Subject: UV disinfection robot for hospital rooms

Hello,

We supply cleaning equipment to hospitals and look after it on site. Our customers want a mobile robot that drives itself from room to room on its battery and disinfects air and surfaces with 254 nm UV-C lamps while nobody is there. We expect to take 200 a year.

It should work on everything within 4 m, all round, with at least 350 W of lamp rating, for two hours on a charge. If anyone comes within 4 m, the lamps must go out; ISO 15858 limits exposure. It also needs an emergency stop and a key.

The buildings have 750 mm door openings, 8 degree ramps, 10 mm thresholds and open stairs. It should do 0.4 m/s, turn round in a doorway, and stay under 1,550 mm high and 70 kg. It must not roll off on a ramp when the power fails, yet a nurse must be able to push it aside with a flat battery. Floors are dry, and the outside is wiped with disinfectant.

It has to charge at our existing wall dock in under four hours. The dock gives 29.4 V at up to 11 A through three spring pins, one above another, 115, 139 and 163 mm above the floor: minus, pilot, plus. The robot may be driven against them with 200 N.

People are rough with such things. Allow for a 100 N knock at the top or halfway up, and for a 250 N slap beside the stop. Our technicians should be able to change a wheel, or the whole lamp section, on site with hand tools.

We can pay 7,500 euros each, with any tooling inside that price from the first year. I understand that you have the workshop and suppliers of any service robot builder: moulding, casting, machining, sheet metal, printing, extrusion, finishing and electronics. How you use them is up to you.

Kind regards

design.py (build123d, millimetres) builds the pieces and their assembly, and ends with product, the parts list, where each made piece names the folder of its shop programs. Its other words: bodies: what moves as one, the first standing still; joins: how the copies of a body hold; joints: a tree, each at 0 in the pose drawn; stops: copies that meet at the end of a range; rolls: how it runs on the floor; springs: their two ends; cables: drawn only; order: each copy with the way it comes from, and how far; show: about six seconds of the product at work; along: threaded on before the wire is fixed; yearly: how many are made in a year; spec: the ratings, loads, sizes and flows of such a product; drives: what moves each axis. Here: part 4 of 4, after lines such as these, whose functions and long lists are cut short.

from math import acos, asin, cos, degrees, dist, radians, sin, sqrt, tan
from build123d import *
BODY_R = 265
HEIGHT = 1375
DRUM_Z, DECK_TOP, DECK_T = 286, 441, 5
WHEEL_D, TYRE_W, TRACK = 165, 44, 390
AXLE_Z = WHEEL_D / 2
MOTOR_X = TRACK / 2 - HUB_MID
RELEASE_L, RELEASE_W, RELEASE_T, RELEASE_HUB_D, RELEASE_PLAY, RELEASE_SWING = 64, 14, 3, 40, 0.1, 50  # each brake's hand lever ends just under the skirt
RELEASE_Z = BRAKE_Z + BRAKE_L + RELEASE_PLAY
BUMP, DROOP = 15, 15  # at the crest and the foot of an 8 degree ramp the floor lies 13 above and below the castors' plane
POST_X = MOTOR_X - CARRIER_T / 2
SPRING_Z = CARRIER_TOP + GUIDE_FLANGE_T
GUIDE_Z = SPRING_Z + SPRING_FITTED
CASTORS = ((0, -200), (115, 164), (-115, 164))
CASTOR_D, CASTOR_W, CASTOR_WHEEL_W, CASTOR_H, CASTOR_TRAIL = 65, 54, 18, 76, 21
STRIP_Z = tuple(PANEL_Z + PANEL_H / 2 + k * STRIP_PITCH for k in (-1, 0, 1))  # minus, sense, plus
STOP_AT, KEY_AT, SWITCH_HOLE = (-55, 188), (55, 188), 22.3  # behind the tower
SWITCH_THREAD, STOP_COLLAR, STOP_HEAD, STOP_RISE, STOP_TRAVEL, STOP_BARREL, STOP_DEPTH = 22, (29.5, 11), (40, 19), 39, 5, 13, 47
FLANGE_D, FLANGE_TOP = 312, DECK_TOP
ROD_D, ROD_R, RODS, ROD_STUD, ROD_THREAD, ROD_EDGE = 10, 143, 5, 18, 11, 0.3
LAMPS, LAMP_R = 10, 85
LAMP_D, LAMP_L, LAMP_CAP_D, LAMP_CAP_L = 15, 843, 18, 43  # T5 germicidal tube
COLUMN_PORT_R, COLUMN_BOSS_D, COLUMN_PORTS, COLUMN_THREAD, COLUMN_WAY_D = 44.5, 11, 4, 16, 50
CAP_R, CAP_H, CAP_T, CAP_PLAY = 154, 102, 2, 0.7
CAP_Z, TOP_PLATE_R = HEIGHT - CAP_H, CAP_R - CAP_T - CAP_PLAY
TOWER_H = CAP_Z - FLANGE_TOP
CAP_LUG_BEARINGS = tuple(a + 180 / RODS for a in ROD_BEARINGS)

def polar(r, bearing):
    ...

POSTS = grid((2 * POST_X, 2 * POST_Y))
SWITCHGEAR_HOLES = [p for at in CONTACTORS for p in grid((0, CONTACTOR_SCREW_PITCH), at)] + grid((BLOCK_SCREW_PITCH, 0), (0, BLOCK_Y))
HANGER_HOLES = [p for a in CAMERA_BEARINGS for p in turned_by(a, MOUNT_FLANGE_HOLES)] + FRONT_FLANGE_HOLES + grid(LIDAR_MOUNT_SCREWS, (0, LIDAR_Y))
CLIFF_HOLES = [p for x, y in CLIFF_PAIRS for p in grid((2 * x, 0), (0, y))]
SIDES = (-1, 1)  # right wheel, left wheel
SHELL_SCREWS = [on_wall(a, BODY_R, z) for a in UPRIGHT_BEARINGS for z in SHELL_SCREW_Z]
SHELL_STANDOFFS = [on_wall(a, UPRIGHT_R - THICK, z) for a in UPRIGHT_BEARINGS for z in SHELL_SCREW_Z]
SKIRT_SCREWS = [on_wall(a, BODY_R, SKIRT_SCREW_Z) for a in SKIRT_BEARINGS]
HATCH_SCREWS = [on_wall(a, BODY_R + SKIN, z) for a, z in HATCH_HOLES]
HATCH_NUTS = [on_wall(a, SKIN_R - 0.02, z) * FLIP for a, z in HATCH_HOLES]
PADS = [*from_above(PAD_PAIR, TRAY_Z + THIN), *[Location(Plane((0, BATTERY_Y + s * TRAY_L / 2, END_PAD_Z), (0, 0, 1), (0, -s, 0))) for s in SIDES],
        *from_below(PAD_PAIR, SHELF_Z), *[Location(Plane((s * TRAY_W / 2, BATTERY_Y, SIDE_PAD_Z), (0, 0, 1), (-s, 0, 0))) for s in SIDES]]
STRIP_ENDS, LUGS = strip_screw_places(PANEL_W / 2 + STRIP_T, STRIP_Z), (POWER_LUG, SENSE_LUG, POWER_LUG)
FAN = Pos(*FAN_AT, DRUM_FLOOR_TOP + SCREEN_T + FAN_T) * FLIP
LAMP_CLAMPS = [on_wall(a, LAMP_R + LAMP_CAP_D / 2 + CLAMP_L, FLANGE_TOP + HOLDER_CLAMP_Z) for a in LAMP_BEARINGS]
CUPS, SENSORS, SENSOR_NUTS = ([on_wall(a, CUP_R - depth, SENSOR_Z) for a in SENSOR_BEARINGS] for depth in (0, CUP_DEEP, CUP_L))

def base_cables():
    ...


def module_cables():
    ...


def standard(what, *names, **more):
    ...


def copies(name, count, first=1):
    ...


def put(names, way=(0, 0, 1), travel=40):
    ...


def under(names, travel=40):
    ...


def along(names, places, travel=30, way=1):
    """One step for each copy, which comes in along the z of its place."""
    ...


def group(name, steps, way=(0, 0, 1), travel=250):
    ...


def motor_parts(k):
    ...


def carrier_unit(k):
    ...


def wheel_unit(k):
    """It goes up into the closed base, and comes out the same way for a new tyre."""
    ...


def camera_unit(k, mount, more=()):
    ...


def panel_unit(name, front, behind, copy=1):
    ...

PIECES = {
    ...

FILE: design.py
    **standard("ISO7380 M4x6", "Skirt screw", "Hatch screw", "Switchgear screw", "Shelf screw", "Tray screw"),
    **standard("ISO7380 M4x8", "Upright foot screw", "Upper plate screw", "Shell screw", "Castor screw", "Clip screw"),
    **standard("ISO7380 M4x10", "Cap screw"),
    **standard("ISO7380 M4x12", "Collar screw"),
    **standard("ISO7380 M4x35", "Fan screw"),
    **standard("ISO7380 M5x10", "Strip screw"),
    **standard("ISO7380 M5x12", "Rod screw", "Post head screw"),
    **standard("ISO7380 M6x16", "Base pillar screw", "Drum pillar screw", "Column foot screw", "Column head screw"),
    **standard("ISO7380 M6x20", "Post screw"),
    **standard("ISO10642 M6x16", "Deck screw", finish="stainless steel"),
    **standard("ISO4762 M6x30", "Motor screw"),
    **standard("ISO4762 M6x60", "Fork screw"),
    **standard("ISO4762 M6x70", "Module bolt"),
    **standard("ISO10511 M4", "Fan nut", "Clip nut"),
    **standard("TAPPING 2.9x19", "Camera screw"),
    **standard("TAPPING 2.9x9.5", "Duct screw"),
    **standard("TAPPING 3.5x13", "Block screw"),
    **standard("STANDOFF M4x10", "Shell standoff"),
    **standard("STANDOFF M3x5", "Case standoff"),
    **standard("STANDOFF M3x12", "Board standoff", "Speaker standoff"),
    **standard("CLINCH M4", "Hatch nut"),
    **standard("STUD M4x12", "Clip stud"),
    **standard("INSERT M5x8", "Strip insert"),
}

BODIES = {"chassis": ["Floor plate-1"], "fan": ["Fan rotor-1"], "stop head": ["Emergency stop head-1"], "cap stop head": ["Emergency stop head-2"],
          "key": ["Key switch lock-1"]}
JOINTS = [
    {"name": "fan", "type": "hinge", "on": "chassis", "moves": "fan", "at": list(FAN.position), "axis": [0, 0, 1]},
    {"name": "stop", "type": "slide", "on": "chassis", "moves": "stop head", "at": [*STOP_AT, DECK_TOP + STOP_RISE], "axis": [0, 0, -1],
     "range": [0, STOP_TRAVEL], "holds_by": ["Emergency stop head-1", "Emergency stop body-1"]},
    {"name": "cap stop", "type": "slide", "on": "chassis", "moves": "cap stop head", "at": [0, 0, HEIGHT + STOP_RISE], "axis": [0, 0, -1],
     "range": [0, STOP_TRAVEL], "holds_by": ["Emergency stop head-2", "Emergency stop body-2"]},
    {"name": "key", "type": "hinge", "on": "chassis", "moves": "key", "at": [*KEY_AT, DECK_TOP], "axis": [0, 0, 1], "range": [-90, 0],
     "holds_by": ["Key switch lock-1", "Key switch body-1"]},
]
STOPS, SPRINGS, DRIVES, ROLLING = [], [], [], []
for k, (s, side) in enumerate(zip(SIDES, ("right", "left")), 1):
    fixed, turning = motor_parts(k)
    BODIES[f"{side} carrier"] = [f"Wheel carrier-{k}", *copies("Ball bush", 2, 2 * k - 1), *copies("Spring guide", 2, 2 * k - 1),
                                 *copies("Stop washer", 2, 2 * k + 3), f"Motor block-{k}", *copies("Fork screw", 2, 2 * k - 1),
                                 *copies("Motor screw", 4, 4 * k - 3), *fixed]
    BODIES[f"{side} wheel"], BODIES[f"{side} brake lever"] = turning, [f"Hub motor brake lever-{k}"]
    JOINTS += [
        {"name": f"{side} suspension", "type": "slide", "on": "chassis", "moves": f"{side} carrier", "at": [s * POST_X, 0, AXLE_Z], "axis": [0, 0, 1],
         "range": [-DROOP, BUMP], "holds_by": "load"},  # the springs press the wheel on the floor, which sets its height
        {"name": f"{side} wheel", "type": "hinge", "on": f"{side} carrier", "moves": f"{side} wheel", "at": [s * TRACK / 2, 0, AXLE_Z], "axis": [1, 0, 0]},
        {"name": f"{side} brake release", "type": "hinge", "on": f"{side} carrier", "moves": f"{side} brake lever", "at": [s * (MOTOR_X + RELEASE_Z), 0, AXLE_Z],
         "axis": [-1, 0, 0], "range": [0, RELEASE_SWING], "holds_by": [f"Hub motor brake lever-{k}", f"Hub motor brake-{k}"]},
    ]
    STOPS += [{"joint": f"{side} suspension", "at": -DROOP, "between": [f"Wheel carrier-{k}", f"Stop washer-{2 * k}"]},
              {"joint": f"{side} suspension", "at": BUMP, "between": [f"Stop washer-{2 * k + 4}", f"Spring guide-{2 * k + 4}"]}]
    SPRINGS += [{"copy": f"Spring-{n}", "from": [f"{side} carrier", [*POSTS[n - 1], SPRING_Z]], "to": ["chassis", [*POSTS[n - 1], GUIDE_Z]]} for n in (2 * k - 1, 2 * k)]
    DRIVES.append({"joint": f"{side} wheel", "by": [f"Hub motor stator-{k}", f"Hub motor rotor-{k}"], "rated": 5, "peak": 10, "speed": 313, "brake": True})
    ROLLING.append([f"{side} wheel", f"Tyre-{k}"])
CASTOR_NAMES = ("front castor", "left castor", "right castor")
for k, ((x, y), name) in enumerate(zip(CASTORS, CASTOR_NAMES), 1):
    BODIES[name] = [f"Castor hood-{k}"]
    JOINTS.append({"name": name, "type": "hinge", "on": "chassis", "moves": name, "at": [x, y, CASTOR_H], "axis": [0, 0, 1]})
    for side in ("left", "right"):
        wheel, copy = f"{name} {side} wheel", f"Castor {side} wheel-{k}"
        BODIES[wheel] = [copy]
        JOINTS.append({"name": wheel, "type": "hinge", "on": name, "moves": wheel, "at": [x, y + CASTOR_TRAIL, CASTOR_D / 2], "axis": [1, 0, 0]})
        ROLLING.append([wheel, copy])

JOINS = [
    ["Drum wall-1", "Drum floor-1", "weld"],  # TIG all round, ground flush
    ["Cap lid-1", "Cap wall-1", "weld"],  # TIG all round, ground flush; the lid's chamfer leads the deck over the cap
    *[[cup, "Cap wall-1", "weld"] for cup in copies("Sensor cup", len(CUPS))],  # TIG, from the inside
    *[[lug, "Cap wall-1", "weld"] for lug in copies("Cap lug", RODS)],
    *[["LED light ring-1", half, "glue"] for half in ("Skirt-1", "Rear skirt-1")],
    ["Bumper strip-1", "Skirt-1", "glue"], ["Rear bumper strip-1", "Rear skirt-1", "glue"], ["Antenna-1", "Cable duct-1", "glue"], ["Seam gasket-1", "Seam ring-1", "glue"],  # their own adhesive backs
    *[[pad, "Battery tray-1" if k < 4 else "Shelf-1", "glue"] for k, pad in enumerate(copies("Battery pad", 8))],
    *[[washer, "Floor plate-1", "glue"] for washer in copies("Stop washer", 4)],
    *[[standoff, f"Upright-{k // 2 + 1}", "press"] for k, standoff in enumerate(copies("Shell standoff", 8))],
    *[[standoff, ("Shelf-1", "Drum floor-1", "Top plate-1")[k // 6], "press"] for k, standoff in enumerate(copies("Board standoff", 16))],
    *[[standoff, "Drum floor-1", "press"] for standoff in copies("Speaker standoff", 4)],
    *[[nut, "Rear shell-1", "press"] for nut in copies("Hatch nut", 4)],
    *[[standoff, "Shelf-1", "press"] for standoff in copies("Case standoff", 8)],
    ["Clip stud-1", "Top plate-1", "press"],
    *[[insert, "Charging block-1", "press"] for insert in copies("Strip insert", 6)],  # melted in over their knurls
    *[[f"Camera lens-{k}", f"Camera-{k}", "glue"] for k in (1, 2, 3)],  # screwed in by the camera's maker and locked at focus
    ["Service socket insert-1", "Service socket shell-1", "glue"],  # by the socket's maker
    ["Grommet-1", "Shelf-1", "snap"],
    *[[cushion, "Top plate-1", "snap"] for cushion in copies("Lamp cushion", LAMPS)],
]

FRONT, REAR = (0, -1, 0), (0, 1, 0)
# Machine screws without a lock nut go in with medium threadlocker. A bead of silicone seals the collar round the column and the lamp holders.
ORDER = [
    {"put": ["Floor plate-1"]}, put(copies("Cliff sensor", len(CLIFF_HOLES))), put(copies("Cliff sensor nut", len(CLIFF_HOLES)), travel=60),
    put("Skirt-1", FRONT, 280), put("Rear skirt-1", REAR, 280), *along(copies("Skirt screw", len(SKIRT_SCREWS)), SKIRT_SCREWS),
    put("LED light ring-1"), put("Bumper strip-1", FRONT, 280), put("Rear bumper strip-1", REAR, 280),
    put(copies("Castor bracket", 3), travel=80), put(copies("Castor screw", 12)),
    *[under([f"Castor {part}-{k}" for part in ("stem", "hood", "left wheel", "right wheel")], 100) for k in (1, 2, 3)],
    put(copies("Castor nut", 3)),
    put(copies("Guide post", 4), travel=80), under(copies("Post washer", 4)), under(copies("Post screw", 4)), put(copies("Stop washer", 4), travel=170),
    *carrier_unit(1), *carrier_unit(2),
    put(copies("Spring guide", 4), travel=100), put(copies("Stop washer", 4, 5), travel=100), put(copies("Spring", 4), travel=100),
    put(copies("Spring guide", 4, 5), travel=100), put(copies("Post tie", 2)), put(copies("Post nut", 4)),
    put(copies("Motor cable clip", 2)), put(copies("Clip screw", 2)),
    put([*copies("Contactor", 3), "Distribution block-1"], travel=80), put(copies("Switchgear screw", len(SWITCHGEAR_HOLES))),
    *group("tray", [{"put": ["Battery tray-1"]}, *along(copies("Battery pad", 4), PADS)], (0, 0, -1), 60), under(copies("Tray screw", 4)),
    put("Battery-1", travel=220),
    *group("shelf", [
        {"put": ["Shelf-1"]}, under(copies("Board standoff", 6) + copies("Case standoff", 8)), put("Grommet-1"), *along(copies("Battery pad", 4, 5), PADS[4:]),
        put(["Main breaker-1", "Control breaker-1"], FRONT, 20), put(copies("Breaker screw", 4), REAR),
        put([f"Service socket {part}-1" for part in ("shell", "insert", "pins")], FRONT, 20), put("Service socket nut-1", REAR),
        put(["Computer-1", "Motor driver-1"]), put(copies("Case screw", 8)), put("Main board-1"), put(copies("Board screw", 6))]),
    put(copies("Shelf screw", 4)),
    put(copies("Base pillar", 4), travel=200), under(copies("Base pillar screw", 4)),
    *[step for k in range(4) for step in group(f"upright {k + 1}", [
        {"put": [f"Upright-{k + 1}"]}, *along(copies("Shell standoff", 2, 2 * k + 1), SHELL_STANDOFFS[2 * k:], 15, -1)])],
    under(copies("Upright foot screw", 8)),
    *group("upper plate", [
        {"put": ["Upper plate-1"]}, under("Cable duct-1", 60), put(copies("Duct screw", 2)), put("Antenna-1", travel=60),
        *group("lidar", [{"put": ["Lidar mount-1"]}, put(["Lidar body-1", "Lidar window-1"], travel=50), under(copies("Lidar screw", 2))], (0, 0, -1), 60),
        *camera_unit(1, "Front mount-1", [
            *group("charging panel", [
                {"put": ["Charging block-1"]}, *along(copies("Strip insert", 6), STRIP_ENDS), put(copies("Charging strip", 3), FRONT),
                put([*copies("Power lug", 2), "Sense lug-1"], (1, 0, 0)), *along(copies("Strip screw", 6), STRIP_ENDS)], FRONT, 40),
            put(copies("Block screw", 2), REAR)]),
        *camera_unit(2, "Side mount-1"), *camera_unit(3, "Side mount-2"), put(copies("Mount screw", len(HANGER_HOLES)))]),
    put(copies("Upper plate screw", 8) + copies("Post head screw", 4)),
    put("Front shell-1", FRONT, 280),
    *group("rear shell", [{"put": ["Rear shell-1"]}, *along(copies("Hatch nut", 4), HATCH_NUTS)], REAR, 280),
    *along(copies("Shell screw", 8), SHELL_SCREWS), put("Hatch-1", REAR), *along(copies("Hatch screw", 4), HATCH_SCREWS),
    *wheel_unit(1), *wheel_unit(2),
    put(copies("Slot post", 4), travel=60),
    *group("lamp module", [
        {"put": ["Drum floor-1"]}, put("Drum wall-1"), under(copies("Board standoff", 6, 7) + copies("Speaker standoff", 4)),
        put(copies("Ballast", 5), travel=170), put(copies("Ballast screw", 10)),
        put("Dust screen-1", travel=170), put(["Fan frame-1", "Fan rotor-1"], travel=170), under(copies("Fan screw", 4)), put(copies("Fan nut", 4)),
        put([f"Speaker {part}-1" for part in ("frame", "magnet", "cone", "terminals")], travel=170), put(copies("Speaker screw", 4)),
        put("Lamp board-1", travel=170), put(copies("Board screw", 6, 7)),
        put(copies("Drum pillar", 9), travel=170), under(copies("Drum pillar screw", 9)), put("Seam ring-1"), put("Seam gasket-1"),
        *group("tower foot", [
            {"put": ["Tower flange-1"]}, put(copies("Lamp holder", LAMPS)), put(copies("Holder screw", 2 * LAMPS)),
            put("Collar-1", travel=60), under(copies("Collar screw", RODS)), put("Column-1", travel=60), under(copies("Column foot screw", COLUMN_PORTS))], travel=60),
        put(copies("Guard rod", RODS)),
        *group("top plate", [{"put": ["Top plate-1"]}, under([*copies("Board standoff", 4, 13), "Clip stud-1"]), put(copies("Lamp cushion", LAMPS))], travel=40),
        put("Head cable clip-1"), put("Clip nut-1"),
        put(copies("Rod screw", RODS) + copies("Column head screw", COLUMN_PORTS)), put("Head board-1"), put(copies("Board screw", 4, 13)),
        put(copies("UV lamp", LAMPS), travel=LAMP_L), *along(copies("Lamp clamp screw", LAMPS), LAMP_CLAMPS, 15),
        *group("cap", [
            {"put": ["Cap wall-1"]}, *along(copies("Sensor cup", len(CUPS)), CUPS, way=-1), under(copies("Cap lug", RODS)), put("Cap lid-1"),
            *panel_unit("Emergency stop", ("body", "head"), ("nut", "contacts"), 2),
            *along([[f"Person sensor body-{k}", f"Person sensor lens-{k}"] for k in (1, 2, 3, 4)], SENSORS),
            *along(copies("Person sensor nut", 4), SENSORS, way=-1)], travel=60),
        *[{"put": [screw], "path": [[0, 0, -40], [*polar(BODY_R, a), 0]]} for screw, a in zip(copies("Cap screw", RODS), CAP_LUG_BEARINGS)]], travel=60),
    put(copies("Module washer", 4), travel=170), put(copies("Module bolt", 4), travel=230),
    *group("deck", [
        {"put": ["Deck-1"]}, *panel_unit("Emergency stop", ("body", "head"), ("nut", "contacts")),
        *panel_unit("Key switch", ("body", "lock"), ("nut", "contacts")), *panel_unit("Battery gauge", ("body", "face"), ("nut",))], travel=HEIGHT - DRUM_Z),
    put(copies("Deck screw", 4)),
]

product = {
    "name": "UV-C disinfection robot",
    "yearly": 200,
    "pieces": PIECES,
    "bodies": BODIES,
    "joins": JOINS,
    "joints": JOINTS,
    "stops": STOPS,
    "springs": SPRINGS,
    "drives": DRIVES,
    "rolls": {"along": list(FRONT), "wheels": ROLLING},
    # Battery rail, 25.2 V (21 to 29.4), 40 A: battery > main breaker > distribution block, 6 mm2.
    #   Drive, 10 A (20 A peak): block > contactor 1 > motor driver, 4 mm2; one cable to each hub motor holds its phases, Hall, encoder and brake wires.
    #   Charge, 11 A: top strip > contactor 2 > block, bottom strip > block. The dock's pilot on the middle strip feeds that contactor's coil through
    #     a fuse on the main board, so a flat or switched-off robot charges, and the strips are dead off the dock.
    #     A 3 A hand charger plugs into the service socket > diode > main board's fuse > control breaker.
    #   Lamps, 18 A: block > contactor 3 > power trunk, 4 mm2 > lamp board's relay, after a precharge > five 7.5 A fuses > twin ballasts > a four-core
    #     PTFE lead to each holder. Either switch puts the lamps out; the controller reads the voltage behind each, and starts no run if one has stuck.
    #   Control, 3 A: block > control breaker, 1 mm2 > main board's fuse > first converter, and key switch, through the signal trunk > gauge and second converter.
    # 12 V, 3 A, first converter: computer (with lidar and cameras on its ports), amplifier and speaker, head board, person sensors, and the cliff sensors
    #   (three leads to a plug on each side). The key switches it on; the controller keeps it on until the computer has shut down, 10 s after key off.
    # 12 V, 3 A, second converter, with the key at run or push: light ring, both brakes (0.75 A each, held at half), and both stop buttons in series > self-holding relay
    #   > contactors 1 and 3 and the brakes' switch.
    # 12 V, 1 A, on the lamp board: fan, and the stop buttons' second contacts in series > lamp relays > head board's person gate > lamp watchdog.
    # 3.3 V, 0.1 A, on the main board: controller, inertial sensor, CAN to the motor driver, and the inputs of bumper, cliff sensors, key, stop relay, dock and lamps.
    # Either stop button drops the self-holding relay. Turning the key off and back to run, however briefly, sets it again, and the computer runs on.
    # A broken bumper, or a controller that stops pulsing, drops both contactors and the brakes; a person drops contactor 3 and the lamp relay.
    #   The controller lights the lamps only while the robot stands, and ends a run at 38 Ah used, summed from the currents of lamp board, driver and main board.
    # A pressed bumper or a drop ahead opens the driver's forward limit, and either one behind its reverse limit, through the driver's signal cable: it stops at
    #   3 m/s2, in 0.04 m, and still drives the other way, so the robot backs off. If the wheels run on, the controller stops pulsing.
    #   It reverses only along the track that it came by, 0.15 m at most, at 0.1 m/s and with 40 N.
    #   After that, or after a turn on the spot, it creeps at 0.1 m/s until the front castor trails again.
    # The brakes bite within 30 ms, and their 194 N stop it in 0.05 m, or 0.08 m down 8 degrees; they hold it on 12 degrees with 60 % to spare.
    #   The key at push lifts them, even after a stop. With no power, their levers do; each lever's switch reaches the driver through the motor's cable, and bars a run.
    "cables": base_cables() + module_cables(),
    "order": ORDER,
    "show": [{"light": True, "seconds": 0.8}, {"move": {"roll": 600, "fan": 2400}, "seconds": 1.8},
             {"move": {"roll": 700, "left suspension": BUMP}, "seconds": 0.4}, {"move": {"roll": 800, "left suspension": 0, "right suspension": BUMP}, "seconds": 0.4},
             {"move": {"roll": 900, "right suspension": 0}, "seconds": 0.4}, {"move": {"roll": 1300, "fan": 4800}, "seconds": 1.2},
             {"move": {"roll": 1240, **dict.fromkeys(CASTOR_NAMES, 180)}, "seconds": 0.6}, {"move": {"roll": 1150, "fan": 6000}, "seconds": 0.6}],
    "spec": {"size": [2 * BODY_R, 2 * BODY_R, HEIGHT + STOP_RISE], "grams": 55900, "volts": 25.2, "watts": 478, "run_hours": 2, "loads": [
        {"on": "Cap wall-1", "newtons": 100, "way": list(FRONT), "at": [0, CAP_R, CAP_Z + CAP_H / 4]},  # a knock, for strength; a steady push this high tips it
        {"on": "Guard rod-1", "newtons": 100, "way": list(REAR), "at": [0, -ROD_R, FLANGE_TOP + TOWER_H / 2]},
        {"on": "Charging strip-2", "newtons": 200, "way": list(REAR), "at": [0, -BODY_R, STRIP_Z[1]]},  # driven against the dock
        {"on": "Deck-1", "newtons": 250, "way": [0, 0, -1], "at": [0, STOP_AT[1], DECK_TOP]},  # a slap beside the stop button
        {"on": "Cap lid-1", "newtons": 250, "way": [0, 0, -1], "at": [0, STOP_HEAD[0], HEIGHT]}]},  # and beside the one on the cap
}
